**Folding airframe for a heavy-lift drone**

**Who and why**
- Fire services and grid utilities lift hose, tools and line hardware to places no truck reaches. They buy by tender and keep a machine for years.
- We supply the bare four-rotor frame with landing gear. An integrator adds motors, packs and flight controller.

**What it must do**
- Lift 100 kg, at a take-off mass of 165 kg, in gusts and with the load swinging on a line.
- Fold and unfold by one gloved person, without tools.
- Let the landing gear and its load come off the body without tools.
- Let the buyer's workshop change an arm with hand tools.

**Size and mass**
- Wheelbase 2317 mm.
- Bare frame, folded: within 1200 x 1200 x 950 mm.
- Mass 18 kg.
- At least 550 mm clear height below the load's fixings.

**What it must fit**
- Motor mounts for 60 mm round tube, with three rows of 5 mm cross holes, 25 mm apart and 25 mm from the end. The rotor axis lies 79.5 mm in from the tube's end.
- Two battery packs that drop in from above, together 250 x 260 mm in plan, 75.6 V. Either pack's socket may have to carry 500 A.
- Motors that draw 85 A each in hover and 125 A for seconds.
- Load kits that bolt up from below with M6 screws.

**Where it works**
- -10 to 50 °C, in rain, dust and spray.
- Stands on slopes up to 15° in any direction.
- Crews step on the gear: up to 800 N at one point.

**Volume, cost and making**
- 1,000 frames a year.
- Middle of the market: tenders compare price, but a failure in service costs us the next one.
- We build light-alloy frames. We do not weld aluminium, and we buy composite parts ready made.

# The design

**What pulls on the frame**

At 165 kg each rotor lifts 165 x 9.81 / 4 = 405 N. For a gust or a swinging load I size the structure for twice that. The rotor axis lies 1158.5 mm from the centre, so the arm's bending moment grows all the way to the body.

The motor mounts settle the arm: 60 mm tube. I take bought carbon tube with 2 mm walls. Where it leaves its root socket, 305 mm from the centre, the moment is 405 N x 0.854 m = 346 N m. On a section modulus of 5.1 cm³ that is 68 MPa, or 135 MPa at the doubled load, which is modest for such tube.

**Where to break the arm**

Plug-in arms would give the crew four loose pieces and a 125 A contact to mate at each joint. Arms that fold down from the hinge radius chosen below would end 70 mm above the floor, with motors and propellers hanging beside the feet among mud and stones. So each arm swings level about an upright pin, through 135°, and lies along one side of the body.

The hinge radius follows from the folded square. At 350 mm the outer arm would reach 651 mm past the centre, a 1302 mm square. At 800 mm the hinges themselves would stand too far out. At 588 mm each folded tube ends about 180 mm short of the next arm's hinge pin, which leaves room for the motor, and the widest points are the latch levers, 526 mm from the centre, so the square is 1053 mm.

**Keeping lift out of the latch**

With an upright pin, lift bends the joint across the pin and does not try to unfold it. The pin can therefore take all of it, and the latch only stops the arm from swinging. The fixed half is a fork with its cheeks 70.4 mm apart, and the knuckle on the outer tube turns between them on two PTFE-lined bushes.

Hover gives 405 N x 0.57 m = 231 N m. Over 57 mm between the bushes' centres that is 4.0 kN each, 8.0 kN doubled. The pressure is then 8.0 kN / (14 x 11 mm) = 52 MPa, which such a bush carries at rest. The cheeks' centres are 78 mm apart, so each holds the 14 mm pin with 462 N m / 78 mm = 5.9 kN. That acts 10.4 mm from the bush's centre and bends the pin with 61 N m, or about 235 MPa on 260 mm³, which hardened 420 stainless carries. Its lower end steps down to 12 mm, so the lower screw clamps one cheek against the shoulder. The upper washer seats on the pin itself, and neither cheek is pulled inward.

**One latch for eight places**

A sprung plunger needs clearance. A tenth of a millimetre there, 68 mm from the pin, is 0.8 mm at the rotor, and it would hammer. I use an over-centre lever with a sprung link, which pulls the arm against a stop in the fork. The link's line passes 2.4 mm beyond the lever's pivot when shut, so more pull only holds it shut. Four nested pairs of disc springs behind the link's head keep the pull as paint and seats settle. I reckon on 950 N shut and 1300 N at dead centre. At 67 mm from the hinge pin, 950 N gives 64 N m, so the joint stays closed up to 112 N sideways at the rotor, less what the motor's own torque takes on arms where it turns toward folding. Whether that is enough in a gust isn't shown: the integrator must give the motor's torque and the propeller's side force, and the disc springs' pull has to be checked against them. A red catch inside the grip hooks the keeper.

The same lever, link and catch hold the gear to the body. The 100 kg load, doubled, pulls with 1.96 kN, and four links give 3.8 kN. The gear's own weight adds less than a tenth.

**A body round a hole**

Spars straight through the centre would be lightest, but the packs are there. So the body is a ring: four beams of 35 x 60 x 2 mm 6061-T6 box on four corner castings. An arm brings 370 N m to the ring's corner, which splits into 262 N m in each beam. At the beam's screw holes, 5.0 cm³, the doubled load gives 105 MPa against about 240 at yield. The beams are bonded and screwed on spigots, as we don't weld. Each arm's flange takes four M6 class 10.9 screws. 708 N m over the 60 mm between rows is 5.9 kN a screw, under a preload of about 10 kN.

**Standing on a hillside**

Upright legs under the ring would stand 187 mm from the centre. With the centre of mass at arm height, 720 mm, they tip at 14.6°. I splay the legs 20° both ways. The feet's edges are then 290 mm from the centre fore and aft and 396 mm sideways, and it tips at 22° at the earliest.

Legs and skids are 31.75 x 1.5 mm tube, braces 25 x 1.5 mm. A boot on a brace gives 800 N x 431 mm / 4 = 86 N m, or 140 MPa. On a skid it is about 103 MPa. Two M6 rivet nuts under each rail take the load, 123 N each. Four pins locate the body on the gear, and cones lead them in from 4 mm aside.

**What 1,000 a year pays for**

Hinge forks, levers, keepers and corner blocks are needed 4,000 to 8,000 times a year. They are die-cast in A380, with draft, even walls and ribs, and machined only where something fits. The hinge knuckle is stressed too near A380's yield at its bush seats, so it is milled from 6061-T6. Its inner corners must take the cutter's radius; the model still draws them sharp. The gear corner is hollow in three directions, so it is gravity-cast in A356 round a sand core. Clips, clamps and catches are moulded in PA6-GF30, the covers in ASA. Straight members are sawn and drilled in jigs, and flat ones are laser-cut. Screws, bushes, disc springs, sockets and plugs are bought.

**Power through a hinge**

The leads run inside the arms and pass the pivot pin with 15 mm between them. Each motor has a 16 mm² pair, 5.3 A/mm² in hover, and a signal lead. They have 220 mm of slack, of which folding takes 60. The motor plug is drawn out by a cord, mated in the hand and pushed back. Pairs through the side beams join the front and rear sockets. A small fused board supplies the flight controller with 12 V.

**Building it, and taking an arm off**

The ring is bonded on a flat table, then gets its keepers and sockets. Forks and knuckles are bonded to their tubes in a jig that squares the motor holes to the pivot. Arms go on, leads are drawn in lugs first, and the covers close. The gear is built apart, and the body is set on it.

To change an outer arm, the workshop takes off the front cover and unplugs the arm's signal lead, which for a rear arm also runs through a duct under the side beam. It then opens a housing lid from the battery bay, undoes the power lugs and draws the pivot pin. The pin's two screws carry thread lock and must be renewed.

**Check against the brief**

- Lift of 100 kg: tubes, beams, pins and screws hold at the doubled load. The castings, the knuckle and the bonds are to be tested. Whether the latches keep the arms' joints closed in a gust isn't shown, as told above. I estimate 150 MPa at the knuckle's bush seats. A380 yields at 160, and a die casting that carries a rotor needs more margin than that, so the knuckle is milled from 6061-T6, 240 / 150 = 1.6, at a higher price. That is still the thinnest margin against yield worked out here.
- Years of service: not shown. Fatigue of the forks, knuckles, corner blocks, beams and bonds has to be worked out for the flights a buyer expects, then tested, along with wear in the hinges and latches.
- Wheelbase 2317 mm: met.
- Folded size: met, 1053 x 1053 x 830 mm.
- Mass 18 kg: missed. As drawn I estimate 20.2 kg. Will the buyer accept that and what the changes below add, with lighter packs to keep take-off at the brief's 165 kg?
- Folding, and gear off, without tools: met in layout. The levers' hand force, which I expect under 60 N, is to be tested with gloves.
- Arm change with hand tools: met. The outer half comes off as told above, and the inner half then at its flange's four M6 screws.
- Clear height: met, 636 mm.
- Packs: met for size, the opening is 260 x 270 mm; missed for holding them. The bay has no floor or latch, so as drawn what carries the packs must come with them. A pack that falls or jumps its socket could kill, so the ring must get a floor and a strap for them, which add mass. The floor's depth below the sockets, its thickness and the strap's length have to be worked out from the packs' height, weight and plugs, which the integrator must give.
- Motor mounts and M6 fixings: met. The 60 mm tube has 5 mm cross holes 25, 50 and 75 mm from its end, and eight M6 nuts open downward under the rails.
- 500 A at a socket, and lead heating in the closed tubes at 50 °C: to be tested.
- Slope of 15°: met, 22°.
- 800 N on the gear: met in the tubes; the nylon clamps are to be tested.
- Temperature, rain, dust and spray: to be tested. Housings have gaskets and drains, but the socket blades stand bare, so packs may be switched on only when both are seated. One live pack also feeds the other's blades, so the sockets must become finger-proof ones for 500 A, with plugs to match. Safety to the touch is missed until such a socket is chosen and the housing's top is fitted to it.
- 1,000 a year: the processes suit it. Cost: not costed. Dies, milled knuckles and bought parts have to be priced before we can tender.

Nothing senses an open latch. The crew must look for it before flight. That won't do with 100 kg overhead: each keeper needs a switch that only a shut latch closes, and the fused board must withhold the motors' signals at start until all eight are closed. This need is missed: the switches' seats, the way of their leads and the board's inputs have to be worked out. The model below has none of the changes still asked for here, to the packs' holding, the sockets, the latches and the knuckle's corners, and they and the buyer's answer on mass hold up its release.

design.py (build123d, millimetres) builds the pieces and their assembly, and ends with product, the parts list, where each made piece names the folder of its shop programs. Its other words: bodies: what moves as one, the first standing still; joins: how the copies of a body hold; joints: a tree, each at 0 in the pose drawn; flexible: thin and springy; stops: copies that meet at the end of a range; springs: their two ends; cables: drawn only; order: each copy with the way it comes from, and how far; show: about six seconds of the product at work; set: formed after fitting; bends: pressed aside as the other moves; part_of: the larger machine; carries: the load of its use; yearly: how many are made in a year; spec: the ratings, loads, sizes and flows of such a product; drives: what moves each axis; tools: tool points with their payload. Part 1 of 3:

FILE: design.py
"""Folding airframe for a four-rotor heavy lifter: 2317 wheelbase, 100 kg payload, sold without motors."""

import math
from collections import namedtuple
from functools import cache

from build123d import *


# Rated load: 165 kg at take-off, so 405 N a rotor, 231 N m at each hinge and 354 N m at each root. The structure bears twice
# that, for a gust or a swinging load on top of a manoeuvre; the motors' own full thrust is 1.3 times hover.

# Arms. Their pieces lie along x, with y toward the side to which they fold.
arm_height = 720
root_radius = 285  # face of the corner block
pivot_radius = 588
pivot_offset = 15
outer_reach = 650  # pivot to tube end
fold_angle = 135
tube_d = 60  # seat of a 60 mm motor mount
tube_wall = 2
bond_bore = 60.2
motor_hole_pitch = 25

cast_stock = 0.4  # on die-cast faces that are machined, and on the knuckle's rough-milled ones
sheet_corner = 3  # radius at the corners of laser-cut pieces

# Hinge, measured from the pivot
pivot_d, pivot_foot = 14, 12  # the pin is stepped down in the lower cheek
fork_back, fork_floor, fork_tip = -106, -52, 60
fork_sides = (-40, 34)
fork_wall = -34.5  # inside of the side wall, on which the open arm stops
fork_gap = 35.2  # half the width between the cheeks
cheek_top, rib_top, boss_top = 38.5, 42, 43
fork_bolt_at = -84
knuckle_back, knuckle_floor, knuckle_front = 12, 16, 84
knuckle_face, bush_seat = 34, 34.2  # the seats of the bush flanges are milled, for 0.1 of end play
knuckle_bolt_at = 75
fin_first, fin_pitch, fin_count = 13, 11, 6
bolt_pad = 37.5
sleeve_d = 67
shoulder_bore = 54
bush_d, bush_length, bush_flange = 16, 12, 22
bush_chamfer = 1  # leads the bush in, and clears the bend under its flange
pivot_washer = 1.6

# Stowage clip
clip_back, clip_front = -134, -107
clip_split = 0.75
collar_d = 66.5
clip_screw_z = 40.5
clip_ear = 4.5
cap_rim, cap_rim_outline = 2.6, (35.3, 44)  # a rib along each edge of the cap, which rises toward the ears
band_at, band_width, band_d, band_wall = 123, 24, 64, 1.95
jaw_mouth = 62.1

# Antenna collar, on the two front arms
antenna_at, antenna_half, antenna_wall, antenna_screw = -212, 19, 2.2, 12

# Toggle latch: x from the lever's pivot to its grip, y away from the seat, z along the pins
arm_latch_at = (50, -54)
gear_latch_at = (209, 105, 695)
lever_swing, lever_ajar, catch_swing = 60, 7, 12
lever_bite = 45  # where the link's head lands behind the keeper's hooks
lever_half = 19
lug_inside, lug_outside = 19.5, 24.7
lever_pivot_d, lever_pivot_shoulder, lever_pivot_thread = 6, 8, 7  # a shoulder screw on each side, as the link passes between
wave_gap = 0.7  # under each of their heads a wave washer keeps the lever where it is left
tail_pin = (-12, 3.3)  # the link lies 2.4 past the pivot when shut, outside the pins' friction circle
head_pin = (32, 0)
latch_pin_d = 10
tail_radius = 8.66
stop_pad = -17.4
catch_pin = (54, 5)
lifter_station = 11  # along the link: a pin of the lever picks it out of the keeper
link_rest, rest_radius, link_way = (19, -9.1), 2.5, 6.5
spring_at, spring_low, spring_fitted, spring_free, spring_d, spring_wire = 72, 0.5, 10, 13, 7.8, 0.8  # 3 to 7 N at the catch's tip
keeper_seat, keeper_top, hook_top, hook_side = -14, -9, 1.2, 11.2
keeper_front, keeper_rear, keeper_half = 17, 51, 21
keeper_screws = [(x, z) for x in (22, 42) for z in (-15, 15)]
keeper_pin_at, keeper_pin_d = 45, 5  # takes the link's pull off the screws
shim_thickness, bracket_plate = 5, 4
lever_pin_d, lever_pin_length = 3, 35
grip_ribs = (82, 88, 94)
lever_panel, lever_panel_depth = (2, 30, -14, 14), 0.7
stud_flats, stud_hexagon, stud_thread, stud_socket = 8, 31, 12, 10.5
stud_collar, stud_collar_d = 6.5, 7.6
set_screw_length, key_hole = 12, 4
# Four nested pairs of DIN 2093 A 12.5 disc springs behind the link's head give 740 N at rest, 950 N shut and 1300 N at dead centre
disc_packs, disc_nest, disc_bore, disc_outside, disc_steel, disc_free = 4, 2, 6.2, 12.5, 0.7, 1
link_shoulder, link_washer, link_stretch = 16, 1.2, 0.15
head_flat, head_flat_width, head_flat_corner = 3.5, 14, 0.5  # on the link's head, seats the washer under the disc springs
coil_wire, coil_radius, coil_turns, coil_pitch, coil_low, coil_preload = 0.8, 5.7, 3, 0.9, 5, 30  # the link's torsion spring
catch_half = 11.6

# Upper frame
ring_half = 172.5  # centre line of the beams
beam_width, beam_height, beam_wall, beam_corner = 35, 60, 2, 4
block_half, block_length, block_front = 40, 106, 7
root_blend = 1.6  # round the root of each spigot
beam_half = ring_half - (block_half + root_blend) * math.sqrt(2)
spigot_end, spigot_web = 60, 9
beam_screws = (80, 100)
flange_thickness, flange_screw = 7, 30
pilot_d = 68
flange_dowel, flange_dowel_d, flange_dowel_length = (19, 34), 4, 10  # clocks the arm
flange_washer = 1.6
socket_rear, socket_front = -50, 20
root_pin_at = -28
cover_screw = (126, 165)
duct_half, duct_width, duct_depth, duct_screw = 72, 30, 15, 45
guide_at, guide_depth, guide_screw = 70, 20, 16
rivet_nut_d, rivet_nut_head, rivet_nut_rim = 6, 9, 1  # M4, in the thin walls of the beams
nut_floor, nut_hole = 3.5, 4.8  # of the mouldings that are screwed to them
guide_half, guide_low, guide_knee, guide_top, guide_ribs = 22, -30, 48, 70, (0, 32, 50)
guide_slot = 22  # the upper screw lies in a slot

# Landing gear
gear_height = 673
splay = 20
leg_d, leg_wall, bend_radius = 31.75, 1.5, 60  # drawn tube, within 0.1 outside and inside
foot_spread, foot_z = 396, 23.5  # where a leg's line meets its skid's
rail_spread, rail_width, rail_height, rail_wall, rail_half = 187.5, 25, 35, 1.5, 135
rail_z, rail_corner = gear_height - rail_height / 2, 3
rail_bolt_at, rail_bolt_pitch = gear_latch_at[1], 18
rail_spigot_end = rail_spread - rail_bolt_at + 13  # from the corner of the rails
locating_d, locating_length, locating_depth, locating_play = 8, 16, 7, 0.8
brace_z, brace_d, brace_wall = 288, 25, 1.5
brace_gap, brace_mouth, brace_bolts = 36, 84, (52, 70)
clamp_ends, clamp_bolts, clamp_radius = (-43, 53), (-29, 39), 19.5
clamp_split, clamp_gap = 5, 0.4
corner_mouth, corner_seat, corner_bolts, corner_radius = -104, -30, (-88, -50), 19.5
skid_joint, skid_bolt_at, skid_rise, hump_foot, hump_top = 273, 264, 68, 210, 109
skid_sleeve_length = 54
joiner_d, joiner_bore, joiner_length = 28.4, 25, 60  # turned, for a bond line of 0.12 to 0.23
payload_nut_at, payload_nut_d = 60, 9

# Covers, with z from their seam
seam_z = arm_height + block_half
cover_wall, cover_blend = 2.5, 5
chin_depth, tail_depth = 74, 70
turret_at, turret_height, turret_foot, turret_tip, deck_height = (181, -179), 70, 20.5, 17.3, 17
turret_skirt, deck_blend = 23.5, 2
hood_notch, tail_notch = (70, 196), (62, 181)  # round the battery sockets: half width, and reach from the centre
radar_half, radar_back, radar_roof = 66, -270, -26
lamp_at, lamp_turn, lamp_half = (105, -291), 30.6, 18
nose_screw = (38, -322)
tray_thickness = 2
tray_hangers = ((48, -292), (92, -215))
controller_holes = (110, 40)  # M3, for the dampers of a flight controller under the tray
chin_drain = (100, -225)
hub_signal_x, hub_signal_y, hub_supply = (16, 27), 24, ((2, 23), (-2, 23))  # sockets on the hub board
board_at, board_size, board_holes = (0, -242), (84, 60), (74, 50)
board_thickness, standoff_length = 1.6, 8

# Battery sockets: y from the lid's seat away from the bay, z from the arms' level
bay_half, bay_side = 130, ring_half - beam_width / 2 - guide_depth  # battery bay, 260 between the lids and 270 between the guides
lid_thickness = 2
housing_half, housing_low, housing_top = 58, -45, 78
housing_depth, housing_head = 23, 44
bar_front, bar_thickness, spring_washer = 9, 6, 1.6
lug_x, plus_lugs, minus_lugs = 27, (10, -16), (29, 44)
contact_pitch, contact_screw_z = 24, 60
plus_fixings, minus_fixing = ((0, -4), (0, 36)), (18, 36.5)
housing_screws = [(x, z) for x in (-42, 42) for z in (-3, 19.5)]
lid_screws = [(x, z) for x in (-53, 53) for z in (-34, -3, 60)] + [(0, -40)]
socket_screw = (45, 26)
power_d, signal_d = 8, 4  # 16 mm2 silicone lead; screened pair
lead_side, lead_spread = -11, 9  # the leads pass beside the cross bolts
plug_at = 470  # the motor plug is drawn out of the tube by its cord, mated in the hand, and pushed back to here
slack_from, slack_pitch, slack_turns, slack_radius = 110, 110, 3, 20  # the leads lie coiled behind it

LEAN = math.tan(math.radians(splay))
LEG_UP = Vector(-LEAN, -LEAN, 1).normalized()
LEG = Plane((0, 0, 0), x_dir=(1, 1, 2 * LEAN), z_dir=LEG_UP).location  # z up the leg, x outward
SLOPE = Vector(math.cos(math.radians(splay)), 0, math.sin(math.radians(splay)))  # square to one side of the gear
RAKE = Vector(-LEG_UP.Y, math.sqrt(1 - LEG_UP.Y**2))  # the leg, seen in that side
BRACE = LEG.inverse() * Plane((0, 0, 0), x_dir=(0, -1, 0), z_dir=-SLOPE).location
FOLD = Pos(0, pivot_offset) * Rot(0, 0, fold_angle) * Pos(0, -pivot_offset)
ARM_LATCH = Pos(*arm_latch_at) * Rot(0, 0, 180)
X, Y, Z = Vector(1, 0, 0), Vector(0, 1, 0), Vector(0, 0, 1)
ALONG_Y = Plane((0, 0, 0), x_dir=(1, 0, 0), z_dir=(0, 1, 0))  # its sketch y is -z
SIGNS = (1, -1)
PITCH = {3: 0.5, 4: 0.7, 5: 0.8, 6: 1, 8: 1.25}
CLEARANCE = {3: 3.4, 4: 4.5, 5: 5.5, 6: 6.6}

# kind: "drill", "ream", "tap" (through) or "blind tap"
Bore = namedtuple("Bore", "at along d depth kind", defaults=["drill"])


def leg_spread(z):
    """Half the distance between the legs at that height."""
    return foot_spread - LEAN * (z - foot_z)


def spot(place, *point):
    return (place * Pos(*point)).position


def heading(place, way):
    return spot(place, *way) - place.position


def facing(at, way):
    return Plane(at, z_dir=way).location


def moved(place, holes):
    return [h._replace(at=spot(place, *h.at), along=heading(place, h.along)) for h in holes]


def flipped(holes, axis):
    """The holes mirrored along that axis."""
    return [h._replace(at=Vector(h.at) - 2 * axis * axis.dot(Vector(h.at)), along=h.along - 2 * axis * axis.dot(h.along)) for h in holes]


def oblong(x0, x1, y0, y1):
    return [(x0, y0), (x1, y0), (x1, y1), (x0, y1)]


def square(half):
    return oblong(-half, half, -half, half)


def symmetric(half):
    """An outline from its half on the +y side."""
    return [*half, *((x, -y) for x, y in reversed(half) if y)]


def shrunk(outline, inset):
    """The outline, anticlockwise, with each side moved in."""
    points = [Vector(p) for p in outline]
    if sum(a.cross(b).Z for a, b in zip(points, points[1:] + points[:1])) < 0:
        points.reverse()
    inward = [Z.cross(b - a).normalized() for a, b in zip(points, points[1:] + points[:1])]
    corners = [p + (inward[i - 1] + inward[i]) * (inset / (1 + inward[i - 1].dot(inward[i]))) for i, p in enumerate(points)]
    return [(p.X, p.Y) for p in corners]


def prism(plane, outline, height, draft=0, radius=0, both=False):
    """An outline with round corners, extruded from a plane; its sides lean in by the draft."""
    lean = height * math.tan(math.radians(draft))
    levels = [(0, 0), (height, lean)] if draft else [(0, 0)]
    with BuildPart() as body:
        for z, inset in levels:
            with BuildSketch(Plane.XY.offset(z)) as sketch:
                Polygon(*shrunk(outline, inset), align=None)
                if radius:
                    fillet(sketch.vertices(), max(radius - inset, 0.5))
        if draft:
            loft(ruled=True)
            if both:
                mirror(about=Plane.XY)
        else:
            extrude(amount=height, both=both)
    return plane * body.part


def peg(at, along, d, length, draft=0):
    """A cylinder, or a cone that narrows by the draft."""
    plane = Plane(at, z_dir=along)
    if not draft:
        return Solid.make_cylinder(d / 2, length, plane)
    return Solid.make_cone(d / 2, d / 2 - length * math.tan(math.radians(draft)), length, plane)


def turned(profile, plane=Plane.XY):
    """A profile of (radius, z), revolved about the plane's normal."""
    with BuildPart() as body:
        with BuildSketch(Plane.XZ):
            Polygon(*profile, align=None)
        revolve(axis=Axis.Z)
    return plane * body.part


def brick(x0, x1, y0, y1, z0, z1):
    return Solid.make_box(x1 - x0, y1 - y0, z1 - z0, Plane((x0, y0, z0)))


def pilot_depth(hole):
    return hole.depth + 3 * PITCH[hole.d]


def drill(holes):
    """Cuts the holes from the part being built; under a blind thread the tap drill goes on."""
    cutters = [peg(h.at, h.along, h.d, h.depth) for h in holes]
    cutters += [peg(h.at, h.along, h.d - PITCH[h.d], pilot_depth(h)) for h in holes if h.kind == "blind tap"]
    add(cutters, mode=Mode.SUBTRACT)


# ---------------------------------------------------------------- arms

inner_start = root_radius + socket_rear - pivot_radius
inner_end = fork_floor - 4
band_rivet = Bore((band_at, -band_d / 2 - 1, 0), Y, 3.3, 8)


def make_inner_tube():
    with BuildPart() as tube:
        with BuildSketch(Plane.YZ.offset(inner_start)):
            Circle(tube_d / 2)
            Circle(tube_d / 2 - tube_wall, mode=Mode.SUBTRACT)
        extrude(amount=inner_end - inner_start)
        drill([Bore((fork_bolt_at, 0, -tube_d), Z, CLEARANCE[5], 2 * tube_d), Bore((root_radius + root_pin_at - pivot_radius, 0, -tube_d), Z, 6.1, 2 * tube_d)])
    return tube.part


def make_outer_tube():
    with BuildPart() as tube:
        with BuildSketch(Plane.YZ.offset(knuckle_floor)):
            Circle(tube_d / 2)
            Circle(tube_d / 2 - tube_wall, mode=Mode.SUBTRACT)
        extrude(amount=outer_reach - knuckle_floor)
        drill([Bore(X * (outer_reach - n * motor_hole_pitch) - way * tube_d, way, 5, 2 * tube_d) for n in (1, 2, 3) for way in (Y, Z)])
        drill([Bore((knuckle_bolt_at, 0, -tube_d), Z, CLEARANCE[5], 2 * tube_d), band_rivet])
    return tube.part


def make_wear_band():
    with BuildPart() as band:
        with BuildSketch(Plane.YZ.offset(band_at - band_width / 2)):
            Circle(band_d / 2)
            Circle(band_d / 2 - band_wall, mode=Mode.SUBTRACT)
        extrude(amount=band_width)
        drill([band_rivet])
    return band.part


crush_length, crush_d, crush_wall = 55.4, 8, 1


def make_crush_sleeve():
    with BuildPart() as sleeve:
        Cylinder(crush_d / 2, crush_length)
        Cylinder(crush_d / 2 - crush_wall, crush_length, mode=Mode.SUBTRACT)
    return sleeve.part


def cross_bolt_holes(x):
    return [Bore((x, 0, -bolt_pad), Z, CLEARANCE[5], 12), Bore((x, 0, bolt_pad), -Z, 5, 12, "tap")]


fork_windows = [oblong(-51, -33, *sorted((side * 2.5, side * 23))) for side in SIGNS]
fork_notch = symmetric([(38, 27.4), (80, 36)])
fork_bead, fork_bead_section = arm_latch_at[0] - keeper_front, [(-44.5, 0), (-44, 28), (-39, 36), (-30, 39)]  # backs the wall where the open arm stops
fork_relief = [(30, fork_sides[0]), (35, fork_sides[0]), (38.6, fork_wall), (45, fork_wall), (45, -46), (30, -46)]  # a ramp for the catch; the lever's tab swings by
fork_slot = symmetric([(arm_latch_at[0] - 28, link_way), (45, link_way)])  # for the link and its rest
fork_holes = cross_bolt_holes(fork_bolt_at) + moved(ARM_LATCH, [Bore((x, keeper_seat, z), -Y, 4, 7, "tap") for x, z in keeper_screws] + [Bore((keeper_pin_at, keeper_seat, 0), -Y, keeper_pin_d, 7)])
cheek_pockets = [
    [(-53, 28), (-53, 5), (-14, 15), (-14, 28)],
    [(-53, 0), (-53, -24), (-45, -24), (-11, 9)],
    [(-39, -24), (-2, -24), (-2, 2), (-9, 5)],
    [(2, -24), (37, -24), (9, 5), (2, 2)],
    [(43, -24), (54, -24), (54, 12), (13, 12), (12, 8)],
    [(14, 16), (54, 16), (54, 28), (14, 28)],
]
fork_cutter_d, fork_cutter_r = 20, 4


@cache
def fork_cores():
    """What the three slides leave free: the tube socket, the mouth, and the notch and windows of the side wall."""
    socket = turned([(0, fork_back - 1), (29.9, fork_back - 1), (28.7, inner_end - cast_stock), (shoulder_bore / 2, inner_end - cast_stock), (shoulder_bore / 2 - 0.3, fork_floor + 3), (0, fork_floor + 3)], Plane.YZ)
    mouth = prism(Plane.XZ.offset(-fork_sides[1] - 1), oblong(fork_floor + 0.2, 90, -fork_gap + 0.2, fork_gap - 0.2), fork_sides[1] + 1 - fork_wall - cast_stock, 1.2, 5)
    outside = ALONG_Y.offset(fork_sides[0] - 1)
    notch = prism(outside, fork_notch, 9, 3, 4) + prism(outside, shrunk(fork_slot, -0.4), 9, 3, 3)
    window = Part() + [prism(outside, outline, 3.5, 8, 3) for outline in fork_windows]
    return socket, mouth, notch, window


@cache
def fork_casting():
    with BuildPart() as fork:
        add(prism(Plane.XY, oblong(fork_floor - 5, fork_tip, fork_sides[0] - 12, fork_sides[1]), rib_top, 1, 9, both=True))
        add(prism(Plane.YZ, oblong(fork_sides[0], 60, -rib_top, rib_top), 70, radius=16, both=True), mode=Mode.INTERSECT)
        for side in SIGNS:
            top = Plane((0, 0, side * (rib_top + 0.5)), x_dir=X, z_dir=-side * Z)
            for pocket in cheek_pockets:
                with BuildPart(mode=Mode.SUBTRACT) as cutter:
                    add(prism(top, [(x, -side * y) for x, y in pocket], rib_top + 0.5 - cheek_top, 5, 1.5))
                    fillet(cutter.edges().group_by(Axis.Z)[0 if side > 0 else -1], 0.8)
            add(prism(Plane.XZ, [(28, side * rib_top), (70, side * (cheek_top + 0.2)), (70, side * 50), (28, side * 50)], 50, both=True), mode=Mode.SUBTRACT)
            add(peg((0, pivot_offset, side * (cheek_top - 1)), side * Z, 28, boss_top - cheek_top + 1, 5))
        add(peg((fork_back, 0, 0), X, sleeve_d + 1, fork_floor + 2 - fork_back))
        add(prism(Plane.XY, oblong(fork_bolt_at - 10, fork_floor - 1, -9, 9), bolt_pad, 3, 4, both=True))
        with BuildPart():  # gussets, one pair in line with the pivot
            add([prism(Plane.XY, oblong(fork_floor - 24, fork_floor - 1, *sorted((side * pivot_offset, side * (pivot_offset + 6.5)))), rib_top, 2, both=True) for side in SIGNS])
            add(prism(Plane.XZ, symmetric([(fork_floor - 24, 26), (fork_floor - 5, rib_top - 1), (fork_floor, rib_top - 1)]), 30, both=True), mode=Mode.INTERSECT)
        with BuildPart():
            add([prism(Plane.XY, oblong(fork_bolt_at + 7, fork_floor - 1, *sorted((side * 3.5, side * 10.5))), rib_top, 2, both=True) for side in SIGNS])
            add(prism(Plane.XZ, symmetric([(fork_bolt_at + 7, bolt_pad - 1), (fork_floor - 7, rib_top - 0.5), (fork_floor, rib_top - 0.5)]), 30, both=True), mode=Mode.INTERSECT)
        with BuildPart():
            add(prism(Plane.XZ.offset(30), oblong(fork_bead, fork_notch[0][0], -rib_top, rib_top), 15, 2))
            add(prism(Plane.YZ, symmetric(fork_bead_section), fork_tip), mode=Mode.INTERSECT)
        add(prism(Plane.XY, fork_relief, keeper_half + 0.5, both=True), mode=Mode.SUBTRACT)
        for core in fork_cores():
            add(core, mode=Mode.SUBTRACT)
    return fork.part


def make_fork():
    with BuildPart() as fork:
        add(fork_casting())
        add(turned([(0, fork_back - 1), (bond_bore / 2 + 1.6, fork_back - 1), (bond_bore / 2, fork_back + 0.6), (bond_bore / 2, inner_end), (0, inner_end)], Plane.YZ), mode=Mode.SUBTRACT)
        with BuildPart(mode=Mode.SUBTRACT) as mouth:  # milled between the cheeks
            add(prism(ALONG_Y.offset(fork_wall), oblong(fork_floor, 90, -fork_gap, fork_gap), 80, radius=fork_cutter_d / 2))
            fillet(mouth.edges().group_by(Axis.Y)[0], fork_cutter_r)
        drill([*fork_holes, Bore((0, pivot_offset, 0), Z, pivot_d, boss_top, "ream"), Bore((0, pivot_offset, 0), -Z, pivot_foot, boss_top, "ream")])
    return fork.part


knuckle_holes = cross_bolt_holes(knuckle_bolt_at)
lug_bore = lever_pivot_d + 0.1
open_stop, open_stop_half = (32, 40), 30.5  # bears on the fork's wall next to both cheeks
knuckle_ear, ear_web, ear_boss = 22.4, 27.4, 13  # undersides of the bosses that carry the bushes and of the ears round them, and the bosses' radius
ear_pocket, ear_pocket_depth = [(5, 29), (5, 20), (10, 7), (19, 7), (19, 29)], 2.8  # thins the place where boss and sleeve meet
ear_outline = [(-20, 5), (-9, -5), (knuckle_back + 3, -10), (knuckle_back + 3, 35), (-9, 34), (-20, 25)]
plate_outline = [(knuckle_back, 5), (68, 5), (68, 22), (24, 36), (knuckle_back, 35)]
fin_section = [(fork_wall + 0.4, 0), (fork_wall + 1, 24), (-24, knuckle_face - 0.5), (24, knuckle_face - 0.5), (34.5, 28), (35.5, 0)]


@cache
def knuckle_cores():
    """What is rough-milled out: the tube socket, and the gap between the ears."""
    socket = turned([(0, knuckle_front + 1), (29.9, knuckle_front + 1), (28.5, knuckle_floor + cast_stock), (shoulder_bore / 2, knuckle_floor + cast_stock), (shoulder_bore / 2 - 0.2, knuckle_back - 3), (0, knuckle_back - 3)], Plane.YZ)
    rear, length = Plane.YZ.offset(ear_outline[0][0] - 1), knuckle_back - ear_outline[0][0]
    bosses = prism(Plane.XY, [(-ear_boss, pivot_offset - ear_boss), (40, pivot_offset - ear_boss - 2), (40, pivot_offset + ear_boss + 2), (-ear_boss, pivot_offset + ear_boss)], 40, radius=ear_boss - 0.5, both=True)
    ears = prism(rear, oblong(-50, 50, -ear_web - 1, ear_web + 1), length, 1.8) - bosses + prism(rear, oblong(-50, 50, -knuckle_ear - 1, knuckle_ear + 1), length, 1.8)
    return socket, ears


@cache
def knuckle_fins():
    with BuildPart() as fins:
        for n in range(fin_count):
            x = fin_first + n * fin_pitch
            add(turned([(31, x - 2.7), (46, x - 1.5), (46, x + 1.5), (31, x + 2.7)], Plane.YZ))
        add(prism(Plane.YZ, symmetric(fin_section), 80), mode=Mode.INTERSECT)
    return fins.part


@cache
def knuckle_half():
    """The ear, its plate and the lever's lug on the upper side."""
    lug_x, lug_y = arm_latch_at
    with BuildPart() as half:
        add(prism(Plane.XY.offset(knuckle_ear - 1), ear_outline, knuckle_face - knuckle_ear + 1, 2, 8))
        add(prism(Plane.XY.offset(20), [(knuckle_back, -7), (68, -7), (68, 19), (knuckle_back, 19)], knuckle_face - 20, 2, 2))
        with BuildPart() as plate:
            add(prism(Plane.XY.offset(29), plate_outline, knuckle_face - 29, 2, 2))
            split(bisect_by=Plane((0, 19, 30), z_dir=(0, -0.05, 1)))
        with BuildPart() as lug:
            add(prism(Plane.XY.offset(lug_inside - 1), [(lug_x - 11, -20), (lug_x - 11, lug_y - 7.5), (lug_x + 6, lug_y - 7.5), (lug_x + 14, -42), (lug_x + 14, -20)], lug_outside - lug_inside + 1, 3, 6))
            split(bisect_by=Plane((0, -34, lug_inside), z_dir=(0, 0.02, 1)))
    return half.part


def link_post():
    """While the arm is folded the sprung link lies on this, high enough to ride over the keeper's hooks."""
    x, y = link_rest
    with BuildPart() as post:
        with BuildSketch():
            Polygon((x - rest_radius - 0.8, -24), (x + rest_radius + 0.8, -24), (x + rest_radius, y), (x - rest_radius, y), align=None)
            with Locations(link_rest):
                Circle(rest_radius)
        extrude(amount=5, both=True)
        add(prism(ALONG_Y.offset(-24), oblong(0, 40, -4.5, 4.5), 20, 3), mode=Mode.INTERSECT)
    return post.part


@cache
def knuckle_blank():
    with BuildPart() as knuckle:
        add(peg((knuckle_back - 2, 0, 0), X, sleeve_d, knuckle_front - knuckle_back + 2))
        add(knuckle_fins())
        add(knuckle_half())
        add(mirror(knuckle_half(), Plane.XY, mode=Mode.PRIVATE))
        for x in (fin_first + 3 * fin_pitch, fin_first + 4 * fin_pitch):  # the lever stops on these, shut and open
            add(prism(Plane.XZ.offset(25), oblong(x - 3.2, x + 3.2, -21, 21), -arm_latch_at[1] + stop_pad - 25, 3))
        add(prism(Plane.XZ.offset(12), oblong(*open_stop, -open_stop_half, open_stop_half), -fork_wall - 12, 1.5))
        add(prism(Plane.XY, oblong(knuckle_bolt_at - 7.5, knuckle_bolt_at + 7.5, -7.5, 7.5), bolt_pad, 3, 6, both=True))
        add(ARM_LATCH * link_post())
        for side in SIGNS:
            top = Plane((0, 0, side * knuckle_face), x_dir=X, z_dir=-side * Z)
            add(prism(top, [(x, -side * y) for x, y in ear_pocket], ear_pocket_depth, 20, 3), mode=Mode.SUBTRACT)
            add(peg((0, pivot_offset, side * (knuckle_face - 3)), side * Z, bush_flange + 1, bush_seat + cast_stock - knuckle_face + 3, 6))
        for core in knuckle_cores():
            add(core, mode=Mode.SUBTRACT)
        add([peg((0, pivot_offset, side * (bush_seat + 1)), -side * Z, bush_d - 0.6, bush_seat - knuckle_ear + 2, 2) for side in SIGNS], mode=Mode.SUBTRACT)
    return knuckle.part


def make_knuckle():
    with BuildPart() as knuckle:
        add(knuckle_blank())
        add(turned([(0, knuckle_front + 1), (bond_bore / 2 + 1.6, knuckle_front + 1), (bond_bore / 2, knuckle_front - 0.6), (bond_bore / 2, knuckle_floor), (0, knuckle_floor)], Plane.YZ), mode=Mode.SUBTRACT)
        add([peg((0, pivot_offset, side * bush_seat), side * Z, bush_flange + 4, 1) for side in SIGNS], mode=Mode.SUBTRACT)
        add([peg((0, pivot_offset, side * bush_seat), -side * Z, bush_d + 2 * bush_chamfer, 2 * bush_chamfer, 45) for side in SIGNS], mode=Mode.SUBTRACT)
        drill([*knuckle_holes, Bore((0, pivot_offset, bush_seat), -Z, bush_d, 2 * bush_seat, "ream"), Bore((*arm_latch_at, lug_outside), -Z, lug_bore, 2 * lug_outside, "ream")])
    return knuckle.part


pin_d, pin_foot, pin_thread = pivot_d - 0.03, pivot_foot - 0.03, 12
pin_low, pin_top = 0.5 - boss_top, boss_top + 0.4
pin_lead, pin_lead_length = 0.3, 0.8  # on the shoulder, which passes through the bushes' linings


def make_pivot_pin():
    """The lower screw clamps the lower cheek against the pin's shoulder. The upper washer seats on the pin, so no cheek is bent."""
    with BuildPart() as pin:
        add(turned([(0, pin_low), (pin_foot / 2, pin_low), (pin_foot / 2, -fork_gap), (pin_d / 2 - pin_lead, -fork_gap), (pin_d / 2, pin_lead_length - fork_gap), (pin_d / 2, pin_top), (0, pin_top)]))
        rims = pin.edges().filter_by(GeomType.CIRCLE).group_by(Axis.Z)
        chamfer(rims[0] + rims[-1], 0.5)
        drill([Bore(pin_low * Z, Z, 6, pin_thread, "blind tap"), Bore(pin_top * Z, -Z, 6, pin_thread, "blind tap")])
    return pin.part


JAW = FOLD * Pos(band_at, 0, 0) * Plane((0, 0, 0), x_dir=-Y, z_dir=X).location  # x toward the mouth, z along the stowed tube
clip_side = [(-130, 33.7), (-92, 33.7), (-50, 36.8), (-6, 36.8), (8, 36.6), (19, 40.2), (20.5, 37)]
clip_screw_x = (clip_back + clip_front) / 2
clip_holes = [Bore((clip_screw_x, -8, side * clip_screw_z), Y, CLEARANCE[4], 14) for side in SIGNS]


def clip_plan(web=0):
    """The clip seen from above; with web, what lies behind its front wall."""
    def side(x, z):
        tip, way = spot(JAW, 30, 0, z), heading(JAW, X)
        knee = tip + way * ((x - tip.X) / way.X)
        return [(x, clip_split), (knee.X, knee.Y), (tip.X, tip.Y)]

    return side(clip_front - web, web - band_width / 2) + side(clip_back - web, band_width / 2 + web)[::-1]


def clip_ears(way, draft):
    return prism(Plane((0, way * clip_split, 0), x_dir=X, z_dir=way * Y), oblong(clip_screw_x - 9, clip_screw_x + 9, -clip_screw_z - 6, clip_screw_z + 6), clip_ear, draft, 8.9)


@cache
def clip_pockets():
    back = JAW * Pos(0, 0, band_width / 2 + 1) * Rot(180, 0, 0)
    with BuildPart() as pockets:
        for low, high, reach in ((-11, 11, 0), (13, 40, -15), (-40, -13, -15)):
            add(prism(back, oblong(-130, -66, low, high), 75, 0.6, 2))
            add(prism(back, oblong(-64, reach, low, high), 40, 0.6, 2))
        add(prism(back, symmetric([(x, y - 3.1) for x, y in clip_side]), 75, 0.6), mode=Mode.INTERSECT)
        add(prism(Plane.XY, clip_plan(3), 50, both=True), mode=Mode.INTERSECT)
        add(JAW * peg((0, 0, -15), Z, band_d + 6.6, 30, 0.6), mode=Mode.SUBTRACT)
        add(peg((clip_back - 10, 0, 0), X, collar_d, 50), mode=Mode.SUBTRACT)
        add(brick(clip_back - 10, clip_front, -5, 16, -50, 50), mode=Mode.SUBTRACT)
    return pockets.part


@cache
def clip_moulding():
    with BuildPart() as clip:
        add(prism(JAW * Pos(0, 0, -60), symmetric(clip_side), 75, 0.6))
        add(prism(Plane.XY, clip_plan(), 50, both=True), mode=Mode.INTERSECT)
        add(JAW * peg((0, 0, 13), -Z, band_d + 0.5, 40, 0.55), mode=Mode.SUBTRACT)
        add(prism(JAW * Pos(0, 0, 13) * Rot(180, 0, 0), symmetric([(0, jaw_mouth / 2 + 0.25), (8, jaw_mouth / 2 + 0.25), (30, 39)]), 30, 0.55), mode=Mode.SUBTRACT)
        add(clip_pockets(), mode=Mode.SUBTRACT)
        add(clip_ears(1, 0))
        add(peg((clip_back - 10, 0, 0), X, tube_d, 50), mode=Mode.SUBTRACT)
    return clip.part


def make_clip():
    with BuildPart() as clip:
        add(clip_moulding())
        drill(clip_holes)
    return clip.part


def make_clip_cap():
    with BuildPart() as cap:
        add(peg((clip_back, 0, 0), X, collar_d, clip_front - clip_back))
        with BuildPart():
            with BuildSketch(Plane.YZ.offset(clip_back)):
                Ellipse(*cap_rim_outline)
            extrude(amount=clip_front - clip_back)
            add(prism(Plane.XZ, oblong(clip_back + cap_rim, clip_front - cap_rim, -60, 60), 40, -0.6), mode=Mode.SUBTRACT)
        add(prism(Plane.XZ.offset(clip_split), oblong(clip_back, clip_front, -60, 60), 40, 1), mode=Mode.INTERSECT)
        add(clip_ears(-1, 2))
        add(peg((clip_back - 10, 0, 0), X, tube_d, 50), mode=Mode.SUBTRACT)
        add([peg(h.at, Y, h.d + 0.3, h.depth, 1) for h in clip_holes], mode=Mode.SUBTRACT)
    return cap.part


antenna_holes = [Bore((side * antenna_screw, -8, -clip_screw_z), Y, CLEARANCE[4], 16) for side in SIGNS]
antenna_ear = [(0, -tube_d / 2), (0, -clip_screw_z - 8), (4, -clip_screw_z - 7.6), (7, -clip_screw_z - 6), (antenna_half - 3, -clip_screw_z - 5.6), (antenna_half, -clip_screw_z - 2.5), (antenna_half, -tube_d / 2)]


@cache
def antenna_moulding():
    """A slit band whose ears hang under the tube; it is drafted both ways from its middle."""
    with BuildPart() as collar:
        add(peg((0, 0, 0), X, tube_d + 2 * antenna_wall, antenna_half, 0.6))
        with BuildPart():
            add(prism(Plane.XZ, antenna_ear, 10, both=True))
            add(prism(Plane.YZ, oblong(-clip_split - clip_ear, clip_split + clip_ear, -60, 0), antenna_half, 0.6), mode=Mode.INTERSECT)
        add([peg((0, 0, 0), X, tube_d, antenna_half, -0.6), prism(Plane.YZ, oblong(-2 * clip_split, 2 * clip_split, -60, 0), antenna_half, -0.6)], mode=Mode.SUBTRACT)
        mirror(about=Plane.YZ)
    return collar.part


def make_antenna_collar():
    with BuildPart() as collar:
        add(antenna_moulding())
        drill(antenna_holes)
    return collar.part


flange_screws = [(y, z) for y in (-flange_screw, flange_screw) for z in (-flange_screw, flange_screw)]
socket_holes = [Bore((flange_thickness, y, z), -X, CLEARANCE[6], 9) for y, z in flange_screws] + [Bore((root_pin_at, 0, 35), -Z, 5.98, 70, "ream")]
socket_holes += [Bore((0, *flange_dowel), X, flange_dowel_d + 0.03, flange_thickness + 1, "ream")]
socket_pilot = pilot_d - 0.06


@cache
def socket_casting():
    with BuildPart() as socket:
        add(prism(Plane.YZ.offset(-cast_stock), square(block_half), flange_thickness + cast_stock, 3, 9))
        add(turned([(0, socket_rear), (32.9, socket_rear), (33.6, -block_front - 1), (34.4, -block_front), (34.6, -cast_stock), (35.5, -cast_stock), (35.5, flange_thickness), (35.2, 12), (32.5, socket_front), (0, socket_front)], Plane.YZ))
        with BuildPart(mode=Mode.PRIVATE) as ribs:
            add(prism(Plane.YZ.offset(flange_thickness - 1), oblong(-50, 50, -3, 3), socket_front - flange_thickness + 1, 4))
            add(turned([(0, flange_thickness - 1), (39.2, flange_thickness - 1), (38.8, flange_thickness + 2), (32.8, socket_front - 1), (0, socket_front - 1)], Plane.YZ), mode=Mode.INTERSECT)
        add([ribs.part, Rot(90, 0, 0) * ribs.part])
        add(turned([(0, socket_rear), (29.8, socket_rear), (28.8, -cast_stock), (29.8, socket_front - 1.4), (30.8, socket_front), (0, socket_front)], Plane.YZ), mode=Mode.SUBTRACT)
    return socket.part


def make_arm_socket():
    with BuildPart() as socket:
        add(socket_casting())
        add(turned([(socket_pilot / 2 - 0.3, -block_front - 2), (socket_pilot / 2 - 0.3, -block_front - 0.5), (socket_pilot / 2, -block_front + 0.5), (socket_pilot / 2, 0), (60, 0), (60, -block_front - 2)], Plane.YZ), mode=Mode.SUBTRACT)
        add(peg((socket_rear, 0, 0), X, bond_bore, socket_front - socket_rear), mode=Mode.SUBTRACT)
        drill(socket_holes)
    return socket.part


disc_thickness = 6
disc_d = tube_d - 2 * tube_wall + 1.6  # squeezed by 3 %
lead_places = [(lead_side, lead_spread, power_d), (lead_side, -lead_spread, power_d), (lead_side - 7, 0, signal_d)]
plug_size, plug_corner, plug_waist = (32, 16, 30), 4, (8, 1.2)
holder_d = tube_d - 2 * tube_wall + 0.5  # slides in the tube, and keeps the plug from rattling
grommet_slot = (lead_side - 2, 16)
holder_window = shrunk(oblong(-plug_size[1] / 2, plug_size[1] / 2, -plug_size[0] / 2, plug_size[0] / 2), plug_waist[1])


def make_root_grommet():
    with BuildPart() as grommet:
        with BuildSketch():
            Circle(disc_d / 2)
            with Locations((grommet_slot[0], 0)):
                SlotCenterToCenter(2 * lead_spread, grommet_slot[1], rotation=90, mode=Mode.SUBTRACT)
        extrude(amount=disc_thickness)
    return grommet.part


def make_plug_holder():
    with BuildPart() as holder:
        with BuildSketch():
            Circle(holder_d / 2)
        extrude(amount=disc_thickness)
        add(prism(Plane.XY, holder_window, disc_thickness, radius=plug_corner), mode=Mode.SUBTRACT)
    return holder.part


def make_motor_plug():
    with BuildPart() as plug:
        with BuildSketch():
            RectangleRounded(plug_size[1], plug_size[0], plug_corner)
        extrude(amount=plug_size[2])
        waist = Plane.XY.offset(plug_waist[0])
        add(prism(waist, square(plug_size[0]), disc_thickness) - prism(waist, holder_window, disc_thickness, radius=plug_corner), mode=Mode.SUBTRACT)
        drill([Bore((0, y, plug_size[2]), -Z, d, 14) for y, d in ((lead_spread, 7), (-lead_spread, 7), (0, 3))])
    return plug.part


# ---------------------------------------------------------------- toggle latch, at the arms and at the gear

latch_pin_shank = latch_pin_d - 0.05
link_line = Vector(head_pin) - Vector(tail_pin)
stud_corner = stud_flats / math.sqrt(3)


def bearing(vector):
    return math.degrees(math.atan2(vector.Y, vector.X))


def link_toward(lever, target, clear=0):
    """The link's angle in the lever, when that is open so far and the link's axis passes over a fixed point by "clear"."""
    line = Vector(target) - Vector(tail_pin).rotate(Axis.Z, lever)
    return bearing(line) + math.degrees(math.asin(clear / line.length)) - lever - bearing(link_line)


def link_place(angle):
    return Pos(*tail_pin) * Rot(0, 0, bearing(link_line) + angle)


def head_travel(lever):
    """How far the keeper draws the link's head out against the disc springs, counted from the shut latch."""
    return max((Vector(head_pin) - Vector(tail_pin).rotate(Axis.Z, lever)).length - link_line.length, -link_stretch)


link_swing = -link_toward(lever_bite, head_pin)
link_resting = link_toward(lever_ajar, link_rest, rest_radius + stud_corner)
lifter_pin = tuple(spot(link_place(-link_swing), lifter_station, -(stud_collar_d + lever_pin_d) / 2, 0))[:2]
lever_roof = 15
lever_back = [(tail_pin[0] - tail_radius, tail_pin[1]), (-19.8, 12.5), (-12, 17.6), (0, 18), (56, 18), (70, 13.5), (84, 13.5), (100, 19)]
lever_edge = [(101, 15), (84, 7), (71, 5), (61, -1), (50, -6), (36, -6), (34, keeper_top), (30, keeper_top), (28, -6), (10, -6), (6, stop_pad), (2, stop_pad), (-0.5, -11), (-9, -11), (-13, -5)]
lever_inside = [(-19, -20), (-18.4, tail_pin[1]), (-17.2, 10.8), (-11, 14.7), (0, lever_roof), (55.6, lever_roof), (69.6, 10.5), (84.4, 10.5), (110, 19.5), (110, -20)]
pivot_seat = lug_outside + wave_gap - lever_pivot_shoulder
lever_holes = [
    *(Bore((0, 0, side * lever_half), -side * Z, 5, 9, "tap") for side in SIGNS),
    *(Bore((0, 0, side * lever_half), -side * Z, lever_pivot_d, lever_half - pivot_seat) for side in SIGNS),
    Bore((*tail_pin, lever_half), -Z, latch_pin_d, 2 * lever_half, "ream"),
    *(Bore((*at, lever_half), -Z, lever_pin_d, 2 * lever_half) for at in (catch_pin, lifter_pin)),
]


@cache
def lever_room():
    with BuildPart() as room:
        add(prism(Plane.XY, lever_inside, 30, both=True))
        add(prism(ALONG_Y.offset(-20), symmetric([(-25, 11), (10, 11), (14, 16.4), (41.5, 16.4), (46, 13), (59, 13), (72, 11.8), (81, 11.8), (112, 19.3)]), 45, 1.5), mode=Mode.INTERSECT)
        add(prism(Plane.XY, [(head_pin[0] - 2.5, 5), (head_pin[0] + 2.5, 5), (head_pin[0] + 4, 16), (head_pin[0] - 4, 16)], 5, both=True) & prism(Plane.XZ.offset(-16), oblong(20, 50, -2, 2), 12, 3), mode=Mode.SUBTRACT)  # backs the link's head
        add(peg((spring_at, spring_low + spring_fitted + 1, 0), -Y, spring_d - 2 * spring_wire - 0.3, 3.2, 5), mode=Mode.SUBTRACT)
    return room.part


@cache
def lever_casting():
    with BuildPart() as lever:
        with BuildSketch() as side:
            Polygon(*shrunk([*lever_back, *lever_edge, tail_pin], 0), align=None)
            fillet([v for v in side.vertices() if v.Y > 10 and v.X < 90], 8)
            with Locations(tail_pin):
                Circle(tail_radius)
        extrude(amount=30, both=True)
        add(prism(ALONG_Y.offset(-18), symmetric([(-25, lever_half), (59, lever_half), (73, 14.2), (80, 14.2), (110, 22)]), 40, 1), mode=Mode.INTERSECT)
        add(lever_room(), mode=Mode.SUBTRACT)
        add(prism(Plane.XZ.offset(-lever_back[3][1]), oblong(*lever_panel), lever_panel_depth, 30, 3), mode=Mode.SUBTRACT)
        for x in grip_ribs:
            add(prism(ALONG_Y.offset(12 + max(x - lever_back[-2][0], 0) * 0.34), oblong(x - 1.2, x + 1.2, -9, 9), 2.4, 10))
    return lever.part


def make_lever():
    with BuildPart() as lever:
        add(lever_casting())
        drill(lever_holes)
    return lever.part


# The ramp behind the hook lifts a shut lever over the fork and the keeper as the arm unfolds.
catch_profile = [(48, lever_roof), (51, lever_roof), (54.5, 8.5), (58, 4), (59.5, spring_low), (84, spring_low), (98, 4), (98.5, 1.2), (84, -2.5), (78, -2.5), (58.6, -13), (56.5, -13), (53, -10.4), (53, -9.7), (55.5, -9.7), (55.5, 0.5), (51, 4)]
catch_window = [(58.5, -2.4), (58.5, -10), (72.5, -2.4)]


def make_catch():
    with BuildPart() as catch:
        add(prism(Plane.XY, catch_profile, 16, 0.5, both=True))
        add([peg((*catch_pin, 0), side * Z, 8.6, 16, 0.5) for side in SIGNS])
        add(prism(ALONG_Y.offset(-15), symmetric([(40, catch_half), (57, catch_half), (70, 10), (81, 10), (100, 15)]), 35), mode=Mode.INTERSECT)
        add(prism(Plane.XY, catch_window, 16, -0.5, 0.6, both=True), mode=Mode.SUBTRACT)
        add(peg((spring_at, spring_low - 1, 0), Y, spring_d - 2 * spring_wire - 0.3, 3.2, 5))
        add([peg((*catch_pin, side * catch_half), -side * Z, 3.6, catch_half, 0.5) for side in SIGNS], mode=Mode.SUBTRACT)
    return catch.part


def make_catch_spring():
    with BuildPart() as spring:
        with BuildSketch():
            Circle(spring_d / 2)
            Circle(spring_d / 2 - spring_wire, mode=Mode.SUBTRACT)
        extrude(amount=spring_fitted)
    return spring.part


keeper_lip = (55, -9.3)
keeper_bridge, cradle_x = 36, head_pin[0] + (latch_pin_d - latch_pin_shank) / 2
keeper_holes = [Bore((keeper_pin_at, keeper_seat, 0), Y, keeper_pin_d, 8)]


@cache
def keeper_casting():
    hook_face = head_pin[0] - latch_pin_d / 2
    with BuildPart() as keeper:
        add(prism(ALONG_Y.offset(keeper_seat), oblong(keeper_front, keeper_rear, -keeper_half, keeper_half), keeper_top - keeper_seat, 3, 4))
        with BuildPart() as lip:
            add(prism(Plane.XY, [(keeper_bridge + 5, keeper_seat), (keeper_rear, keeper_seat), (keeper_rear + 0.4, keeper_lip[1]), (keeper_lip[0], keeper_lip[1]), (keeper_lip[0] - 0.1, -7.9), (keeper_lip[0] - 2.2, -5.8), (keeper_rear, -5.8), (keeper_rear - 2.5, -7.5), (keeper_bridge + 9, -7.5), (keeper_bridge + 5, keeper_top)], 9, both=True))
            add(prism(ALONG_Y.offset(keeper_seat), oblong(0, 70, -9, 9), 10, 3), mode=Mode.INTERSECT)
        add(prism(Plane.XY, [(0, keeper_seat), (keeper_bridge - 4, keeper_seat), (keeper_bridge - 3.9, keeper_seat + 1), (keeper_bridge + 4, keeper_top), (0, keeper_top)], 9, both=True) & prism(ALONG_Y.offset(keeper_seat), oblong(0, 70, 0.2 - link_way, link_way - 0.2), 6, -2), mode=Mode.SUBTRACT)  # the link's way
        for side in SIGNS:
            with BuildPart() as hook:
                add(prism(Plane.XY, [(keeper_front + 0.3, keeper_top), (head_pin[0] + 5, keeper_top), (head_pin[0] + 3.5, -latch_pin_d / 2 - 0.1), (head_pin[0] + 0.5, 0.1 - latch_pin_d / 2), (head_pin[0] - 1, 0.5 - latch_pin_d / 2), (hook_face + 1.2, -2), (hook_face + 0.8, hook_top), (hook_face - 2.5, hook_top)], 20, both=True))
                add(prism(ALONG_Y.offset(keeper_top), oblong(0, 70, *sorted((side * link_way, side * hook_side))), 12, 2), mode=Mode.INTERSECT)
        add([peg((x, keeper_top, z), -Y, CLEARANCE[4] + 0.2, 5, 2) for x, z in keeper_screws], mode=Mode.SUBTRACT)
    return keeper.part


def make_keeper():
    """The milled cradles fit the link's head and reach 14 degrees round over it, so the pull keeps it seated."""
    with BuildPart() as keeper:
        add(keeper_casting())
        add(peg((cradle_x, 0, -keeper_half), Z, latch_pin_d, 2 * keeper_half), mode=Mode.SUBTRACT)
        drill(keeper_holes)
    return keeper.part


long_pin_length, short_pin_length = 37, 28
long_pin_holes = [Bore((-latch_pin_d / 2, 0, 0), X, 6, latch_pin_d, "tap"), Bore((0, 0, long_pin_length / 2), -Z, 4, long_pin_length / 2 - 2, "tap")]
short_pin_hole = Bore((-latch_pin_d / 2, 0, 0), X, 6.1, latch_pin_d)


def latch_pin(length, holes):
    with BuildPart() as pin:
        Cylinder(latch_pin_shank / 2, length)
        chamfer(pin.edges().filter_by(GeomType.CIRCLE), 0.5)
        drill(holes)
    return pin.part


def make_long_pin():
    return latch_pin(long_pin_length, long_pin_holes)

def make_short_pin():
    with BuildPart() as pin:
        add(latch_pin(short_pin_length, [short_pin_hole]))
        add(prism(ALONG_Y, oblong(head_flat, latch_pin_d, -head_flat_width / 2, head_flat_width / 2), latch_pin_d, radius=head_flat_corner, both=True), mode=Mode.SUBTRACT)
    return pin.part


stud_relief, stud_neck = 2, 4.6


def make_link_stud():
    """With the lever open, an 8 mm spanner reaches it and sets the latch. A set screw in the long pin locks it, from outside the lever."""
    with BuildPart() as stud:
        with BuildSketch(Plane.XY.offset(stud_collar)):
            RegularPolygon(stud_flats / 2, 6, major_radius=False)
        extrude(amount=stud_hexagon - stud_collar)
        add(peg((0, 0, 0), Z, stud_collar_d, stud_collar))
        add(turned([(0, 0), (stud_neck / 2, 0), (stud_neck / 2, stud_relief), (3, stud_relief), (3, stud_thread - 0.7), (2.3, stud_thread), (0, stud_thread)], Plane.XY.reverse()))
        drill([Bore(stud_hexagon * Z, -Z, 5, stud_socket, "blind tap")])
    return stud.part


coil_bend, coil_hook = 1.5, 8
coil_top = coil_low + coil_turns * coil_pitch + coil_pitch / 2


def coil_legs(angle):
    """Where each leg of the link's spring leaves the coil, and where it ends: one under the lever's back, one over the stud."""
    tips = Vector(6, lever_roof - coil_wire / 2) - Vector(tail_pin), Vector(18, stud_corner + coil_wire / 2).rotate(Axis.Z, bearing(link_line) + angle)
    return [(tip.normalized().rotate(Axis.Z, side * math.degrees(math.acos(coil_radius / tip.length))) * coil_radius, tip) for side, tip in zip(SIGNS, tips)]


def link_spring(angle):
    """Presses the link toward the keeper."""
    (start, back), (end, stud) = coil_legs(angle)
    with BuildPart() as spring:
        add(ring(2 * coil_radius - coil_wire, 2 * coil_radius + coil_wire, coil_low - coil_wire / 2, coil_top + coil_wire / 2))
        add(peg(start + coil_top * Z, back - start, coil_wire - 0.02, (back - start).length))
        with BuildLine() as leg:
            FilletPolyline(end + coil_low * Z, stud + coil_low * Z, stud + (coil_low - coil_hook) * Z, radius=coil_bend)
        with BuildSketch(Plane(end + coil_low * Z, z_dir=stud - end)):
            Circle(coil_wire / 2 - 0.01)
        sweep(path=leg.wire())
    return spring.part


def make_gear_link_spring():
    return link_spring(0)


def make_arm_link_spring():
    return link_spring(link_resting)


shim_outline = oblong(keeper_front - 1, keeper_rear, -keeper_half - 1, keeper_half + 1)
shim_holes = [(x, y, CLEARANCE[4]) for x, y in keeper_screws] + [(keeper_pin_at, 0, keeper_pin_d + 0.2)]


def make_keeper_shim():
    with BuildPart() as shim:
        add(prism(Plane.XY, shim_outline, shim_thickness, radius=sheet_corner))
        drill([Bore((x, y, 0), Z, d, shim_thickness) for x, y, d in shim_holes])
    return shim.part


bracket_seat = rail_spread + rail_width / 2 - gear_latch_at[0]
bracket_step, bracket_back = gear_height - gear_latch_at[2] + 0.3, -21.5
bracket_bolts = [rail_z - gear_latch_at[2] + side * rail_bolt_pitch / 2 for side in SIGNS]
bracket_holes = [Bore((0, 0, 26), -Z, lug_bore, 52, "ream")]
bracket_holes += [Bore(Vector(tail_pin).rotate(Axis.Z, lever_swing) + 26 * Z, -Z, key_hole, 52)]  # a key reaches the open lever's set screw
bracket_underside = [(-56, bracket_seat), (bracket_step, bracket_seat), (bracket_step + 1, bracket_back), (-8.3, bracket_back), (-4.8, -18), (8.5, -18)]


@cache
def bracket_casting():
    with BuildPart() as bracket:
        add(prism(ALONG_Y.offset(bracket_seat), oblong(-56, -23, -24, 24), bracket_plate, 2, 1))
        with BuildPart():  # the open lever stops on this
            add(prism(ALONG_Y.offset(bracket_back), oblong(bracket_step + 3, -5.3, -22, 22), stop_pad - bracket_back, 3))
            split(bisect_by=Plane((*bracket_underside[3], 0), z_dir=(-1, 1, 0)))
        for side in SIGNS:
            with BuildPart() as lug:
                with BuildSketch() as outline:
                    Polygon(*bracket_underside, (7.5, 7.5), (-6, 7.5), (-55.5, bracket_seat + 5), align=None)
                    fillet(outline.vertices().group_by(Axis.Y)[-1], 6)
                extrude(amount=30, both=True)
                add(prism(ALONG_Y.offset(bracket_back - 1), oblong(-70, 20, *sorted((side * (lug_inside - 0.15), side * (lug_outside + 0.5)))), 32, 1.3), mode=Mode.INTERSECT)
        add([peg((x, bracket_seat + bracket_plate, 0), -Y, CLEARANCE[5] + 0.2, bracket_plate, 2) for x in bracket_bolts], mode=Mode.SUBTRACT)
    return bracket.part


def make_lever_bracket():
    with BuildPart() as bracket:
        add(bracket_casting())
        drill(bracket_holes)
    return bracket.part


# ---------------------------------------------------------------- upper frame

# A beam lies along x with its outer face toward +y.
beam_fixings = [Bore((end * x, 0, side * beam_height / 2), -side * Z, CLEARANCE[5], 4) for end in SIGNS for x in beam_screws for side in SIGNS]
keeper_fixings = [Bore((end * gear_latch_at[1] + z, beam_width / 2, gear_latch_at[2] + x - arm_height), -Y, CLEARANCE[4], 4) for end in SIGNS for x, z in keeper_screws]
keeper_pinnings = [Bore((end * gear_latch_at[1], beam_width / 2, gear_latch_at[2] + keeper_pin_at - arm_height), -Y, keeper_pin_d, 4) for end in SIGNS]
guide_fixings = [Bore((end * guide_at, -beam_width / 2, side * guide_screw), Y, rivet_nut_d, 4) for end in SIGNS for side in SIGNS]
duct_fixings = [Bore((end * duct_screw, 0, -beam_height / 2), Z, rivet_nut_d, 4) for end in SIGNS]
side_beam_holes = beam_fixings + keeper_fixings + keeper_pinnings + guide_fixings + duct_fixings
housing_fixings = [Bore((x, -beam_width / 2, z), Y, rivet_nut_d, 4) for x, z in housing_screws]
cross_beam_holes = beam_fixings + housing_fixings


def nut_recess(at, way):
    """Room for the head of a rivet nut, and for its screw, in the moulding that is screwed to it."""
    return peg(at, way, rivet_nut_head + 0.9, rivet_nut_rim, 10) + peg(at, way, nut_hole, nut_floor + 0.5)


def beam(holes):
    with BuildPart() as part:
        with BuildSketch(Plane.YZ):
            RectangleRounded(beam_width, beam_height, beam_corner)
            RectangleRounded(beam_width - 2 * beam_wall, beam_height - 2 * beam_wall, beam_corner - beam_wall, mode=Mode.SUBTRACT)
        extrude(amount=ring_half, both=True)
        for end in SIGNS:
            split(bisect_by=Plane((end * beam_half, 0, 0), z_dir=(-end, 1, 0)))
        drill(holes)
    return part.part


def make_side_beam():
    return beam(side_beam_holes)


def make_cross_beam():
    return beam(cross_beam_holes)


BLOCK = Rot(0, 0, 45) * Pos(root_radius, 0, 0)
BEAM = BLOCK.inverse() * Pos(0, ring_half, 0)  # the beam on the block's +y side
block_foot = (leg_spread(gear_height) * math.sqrt(2) - root_radius, 0, gear_height - arm_height)
spigot_holes = moved(BEAM, [h._replace(d=5 if h.along.Z else 4, depth=11, kind="tap") for h in beam_fixings + keeper_fixings if h.at[0] > 0])
spigot_holes += moved(BEAM, [keeper_pinnings[0]._replace(depth=11)])
spigot_holes += moved(BLOCK.inverse(), [Bore((*cover_screw, block_half), -Z, 4, 8, "tap")])
block_holes = spigot_holes + flipped(spigot_holes, Y) + [Bore(block_foot, Z, locating_d + locating_play, 14), Bore((0, *flange_dowel), -X, flange_dowel_d - 0.02, block_front + 1, "ream")]

# Two shelves tie the flanges of one spigot straight to those of the other, and run on as ribs to the flange's screws
block_wall, block_draft, roof_rear = 2.7, 0.6, -85
shelf_low, shelf_top, shelf_front = 22.8, 26, socket_rear - 3
block_inside = block_half - block_wall
block_ledge = [(roof_rear + 3, block_half + 11), (roof_rear - 3, beam_height / 2 + 0.6), (-block_length - 12, beam_height / 2 - 0.3), (-block_length - 12, block_half + 11)]
bay_corner = bay_side * math.sqrt(2) - root_radius + 0.5
foot_lead = 3  # leads the gear's pin in from 4 mm aside


@cache
def block_cores():
    """What the slides leave free: the rooms toward the bay, the channel in one spigot, the arm's opening with its screw holes, and the way of the socket's tail."""
    rear, length = Plane.YZ.offset(-block_length - 1), block_length + 1 - block_front
    with BuildPart() as room:
        add(prism(rear, oblong(-block_inside, block_inside, -shelf_low, shelf_low), length, block_draft, 2.5))
        for side in SIGNS:
            add(prism(rear, oblong(-block_inside, block_inside, *sorted((side * shelf_top, side * block_inside))), length, block_draft, 4.5))
            add(prism(Plane.XZ, [(x, side * z) for x, z in block_ledge], block_half + 1, radius=7, both=True))
        add([peg((-block_front + 1, y * 1.04, z * 1.04), -X, 14, 8, 4) for y, z in flange_screws], mode=Mode.SUBTRACT)
    with BuildPart() as way:
        add(prism(Plane.YZ.offset(-140), oblong(30, 130, -shelf_low - 0.2, shelf_low + 0.2), 90, block_draft))
        add(BEAM * prism(Plane.XZ.offset(-spigot_web), oblong(0, 200, -30, 30), 100), mode=Mode.INTERSECT)
    opening = peg((1, 0, 0), -X, pilot_d - 0.5, block_front + 3, 0.5) + [peg((1, y, z), -X, 4.9, 16, 2.5) for y, z in flange_screws]
    tongues = peg((1, 0, 0), -X, pilot_d - 0.5, 1 - shelf_front, 0.5) & Part() + [brick(shelf_front, -block_front - 2, -40, 40, *sorted((side * (shelf_low - 3), side * (shelf_top + 3)))) for side in SIGNS]
    return room.part, way.part, opening, tongues


def bay_notch():
    """Clears the corner of the batteries."""
    return prism(Plane.XY, [(bay_corner, 0), (bay_corner - 20, 20), (bay_corner - 20, -20)], block_half + 1, radius=4, both=True)


@cache
def block_casting():
    room, way, opening, tongues = block_cores()
    inside = beam_width / 2 - beam_wall - 0.15, beam_height / 2 - beam_wall - 0.15
    with BuildPart() as block:
        add(prism(Plane.XY, oblong(-block_length - 10, 0.9, -block_half, block_half), block_half, 0.8, both=True))
        add(prism(Plane.YZ.offset(-block_length), oblong(-block_half - 0.4, block_half + 0.4, -block_half, block_half), block_length + 2, radius=8), mode=Mode.INTERSECT)
        with BuildPart(mode=Mode.PRIVATE) as spigot:
            add(prism(Plane.XY, oblong(spigot_end - 5, 150, -inside[0], inside[0]), inside[1], 0.9, both=True))
            add(prism(Plane.YZ.offset(spigot_end), oblong(-inside[0] - 0.3, inside[0] + 0.3, -inside[1], inside[1]), 100, radius=4), mode=Mode.INTERSECT)
            split(bisect_by=Plane((beam_half + 5, 0, 0), z_dir=(-1, 1, 0)))
        middle, reach = spot(BEAM, beam_half, 0, 0).X, inside[0] * math.sqrt(2)
        blend = prism(ALONG_Y.offset(block_half - 1), shrunk(oblong(middle - reach + 0.5, middle + reach, -inside[1], inside[1]), -root_blend - 0.9), root_blend + 0.9, 45, 7)
        wing = BEAM * spigot.part + blend
        add([wing, mirror(wing, Plane.XZ, mode=Mode.PRIVATE)])
        add(peg(Vector(block_foot) + 8 * Z, -Z, 22, 8, 8))
        for core in (room, way, mirror(way, Plane.XZ, mode=Mode.PRIVATE), opening, tongues, bay_notch(), peg(block_foot, Z, 7.8, 12, 3), peg(block_foot, Z, locating_d + locating_play + 2 * foot_lead, foot_lead + 1, 45)):
            add(core, mode=Mode.SUBTRACT)
    return block.part


flange_threads = [Bore((0, y, z), -X, 6, 16, "tap") for y, z in flange_screws]


def make_corner_block():
    with BuildPart() as block:
        add(block_casting())
        split(bisect_by=Plane.YZ, keep=Keep.BOTTOM)
        add(turned([(0, 1), (pilot_d / 2 + 1.6, 1), (pilot_d / 2, -0.6), (pilot_d / 2, -block_front - 1), (0, -block_front - 1)], Plane.YZ), mode=Mode.SUBTRACT)
        drill(block_holes + flange_threads)
    return block.part


def guide_body(inset):
    with BuildPart() as body:
        add(prism(Plane.XY.offset(-bool(inset)), shrunk(oblong(-guide_half, guide_half, guide_low, guide_top), inset), guide_depth - inset + bool(inset), 2, 6 - inset))
        split(bisect_by=Plane((0, guide_knee, guide_depth), z_dir=(0, -0.6, -1)).offset(inset))  # leads the battery in
    return body.part


def guide_well(side, d, depth):
    face = Plane((0, side * guide_screw, guide_depth), x_dir=X, z_dir=-Z)
    if side < 0:
        return peg(face.origin, -Z, d, depth, 1)
    half = (guide_slot + d - 9.6) / 2
    return prism(face, oblong(-half, half, -d / 2, d / 2), depth, 1, d / 2 - 1)


def make_battery_guide():
    with BuildPart() as guide:
        add(guide_body(0))
        add(guide_body(2.5), mode=Mode.SUBTRACT)
        with BuildPart() as ribs:
            for y in guide_ribs:
                add(prism(Plane((0, y, guide_depth), x_dir=X, z_dir=-Z), oblong(-25, 25, -1, 1), guide_depth - 1, 0.7))
            add([guide_well(side, 14, guide_depth) for side in SIGNS])
            add(guide_body(1), mode=Mode.INTERSECT)
        for side in SIGNS:
            add([guide_well(side, 9.6, guide_depth - nut_floor), nut_recess((0, side * guide_screw, 0), Z)], mode=Mode.SUBTRACT)
    return guide.part


def duct_body(inset):
    ends = duct_half + 2 * inset
    return prism(Plane.XY.offset(-bool(inset)), oblong(-ends, ends, inset - duct_width / 2, duct_width / 2 - inset), duct_depth - inset + bool(inset), 2)
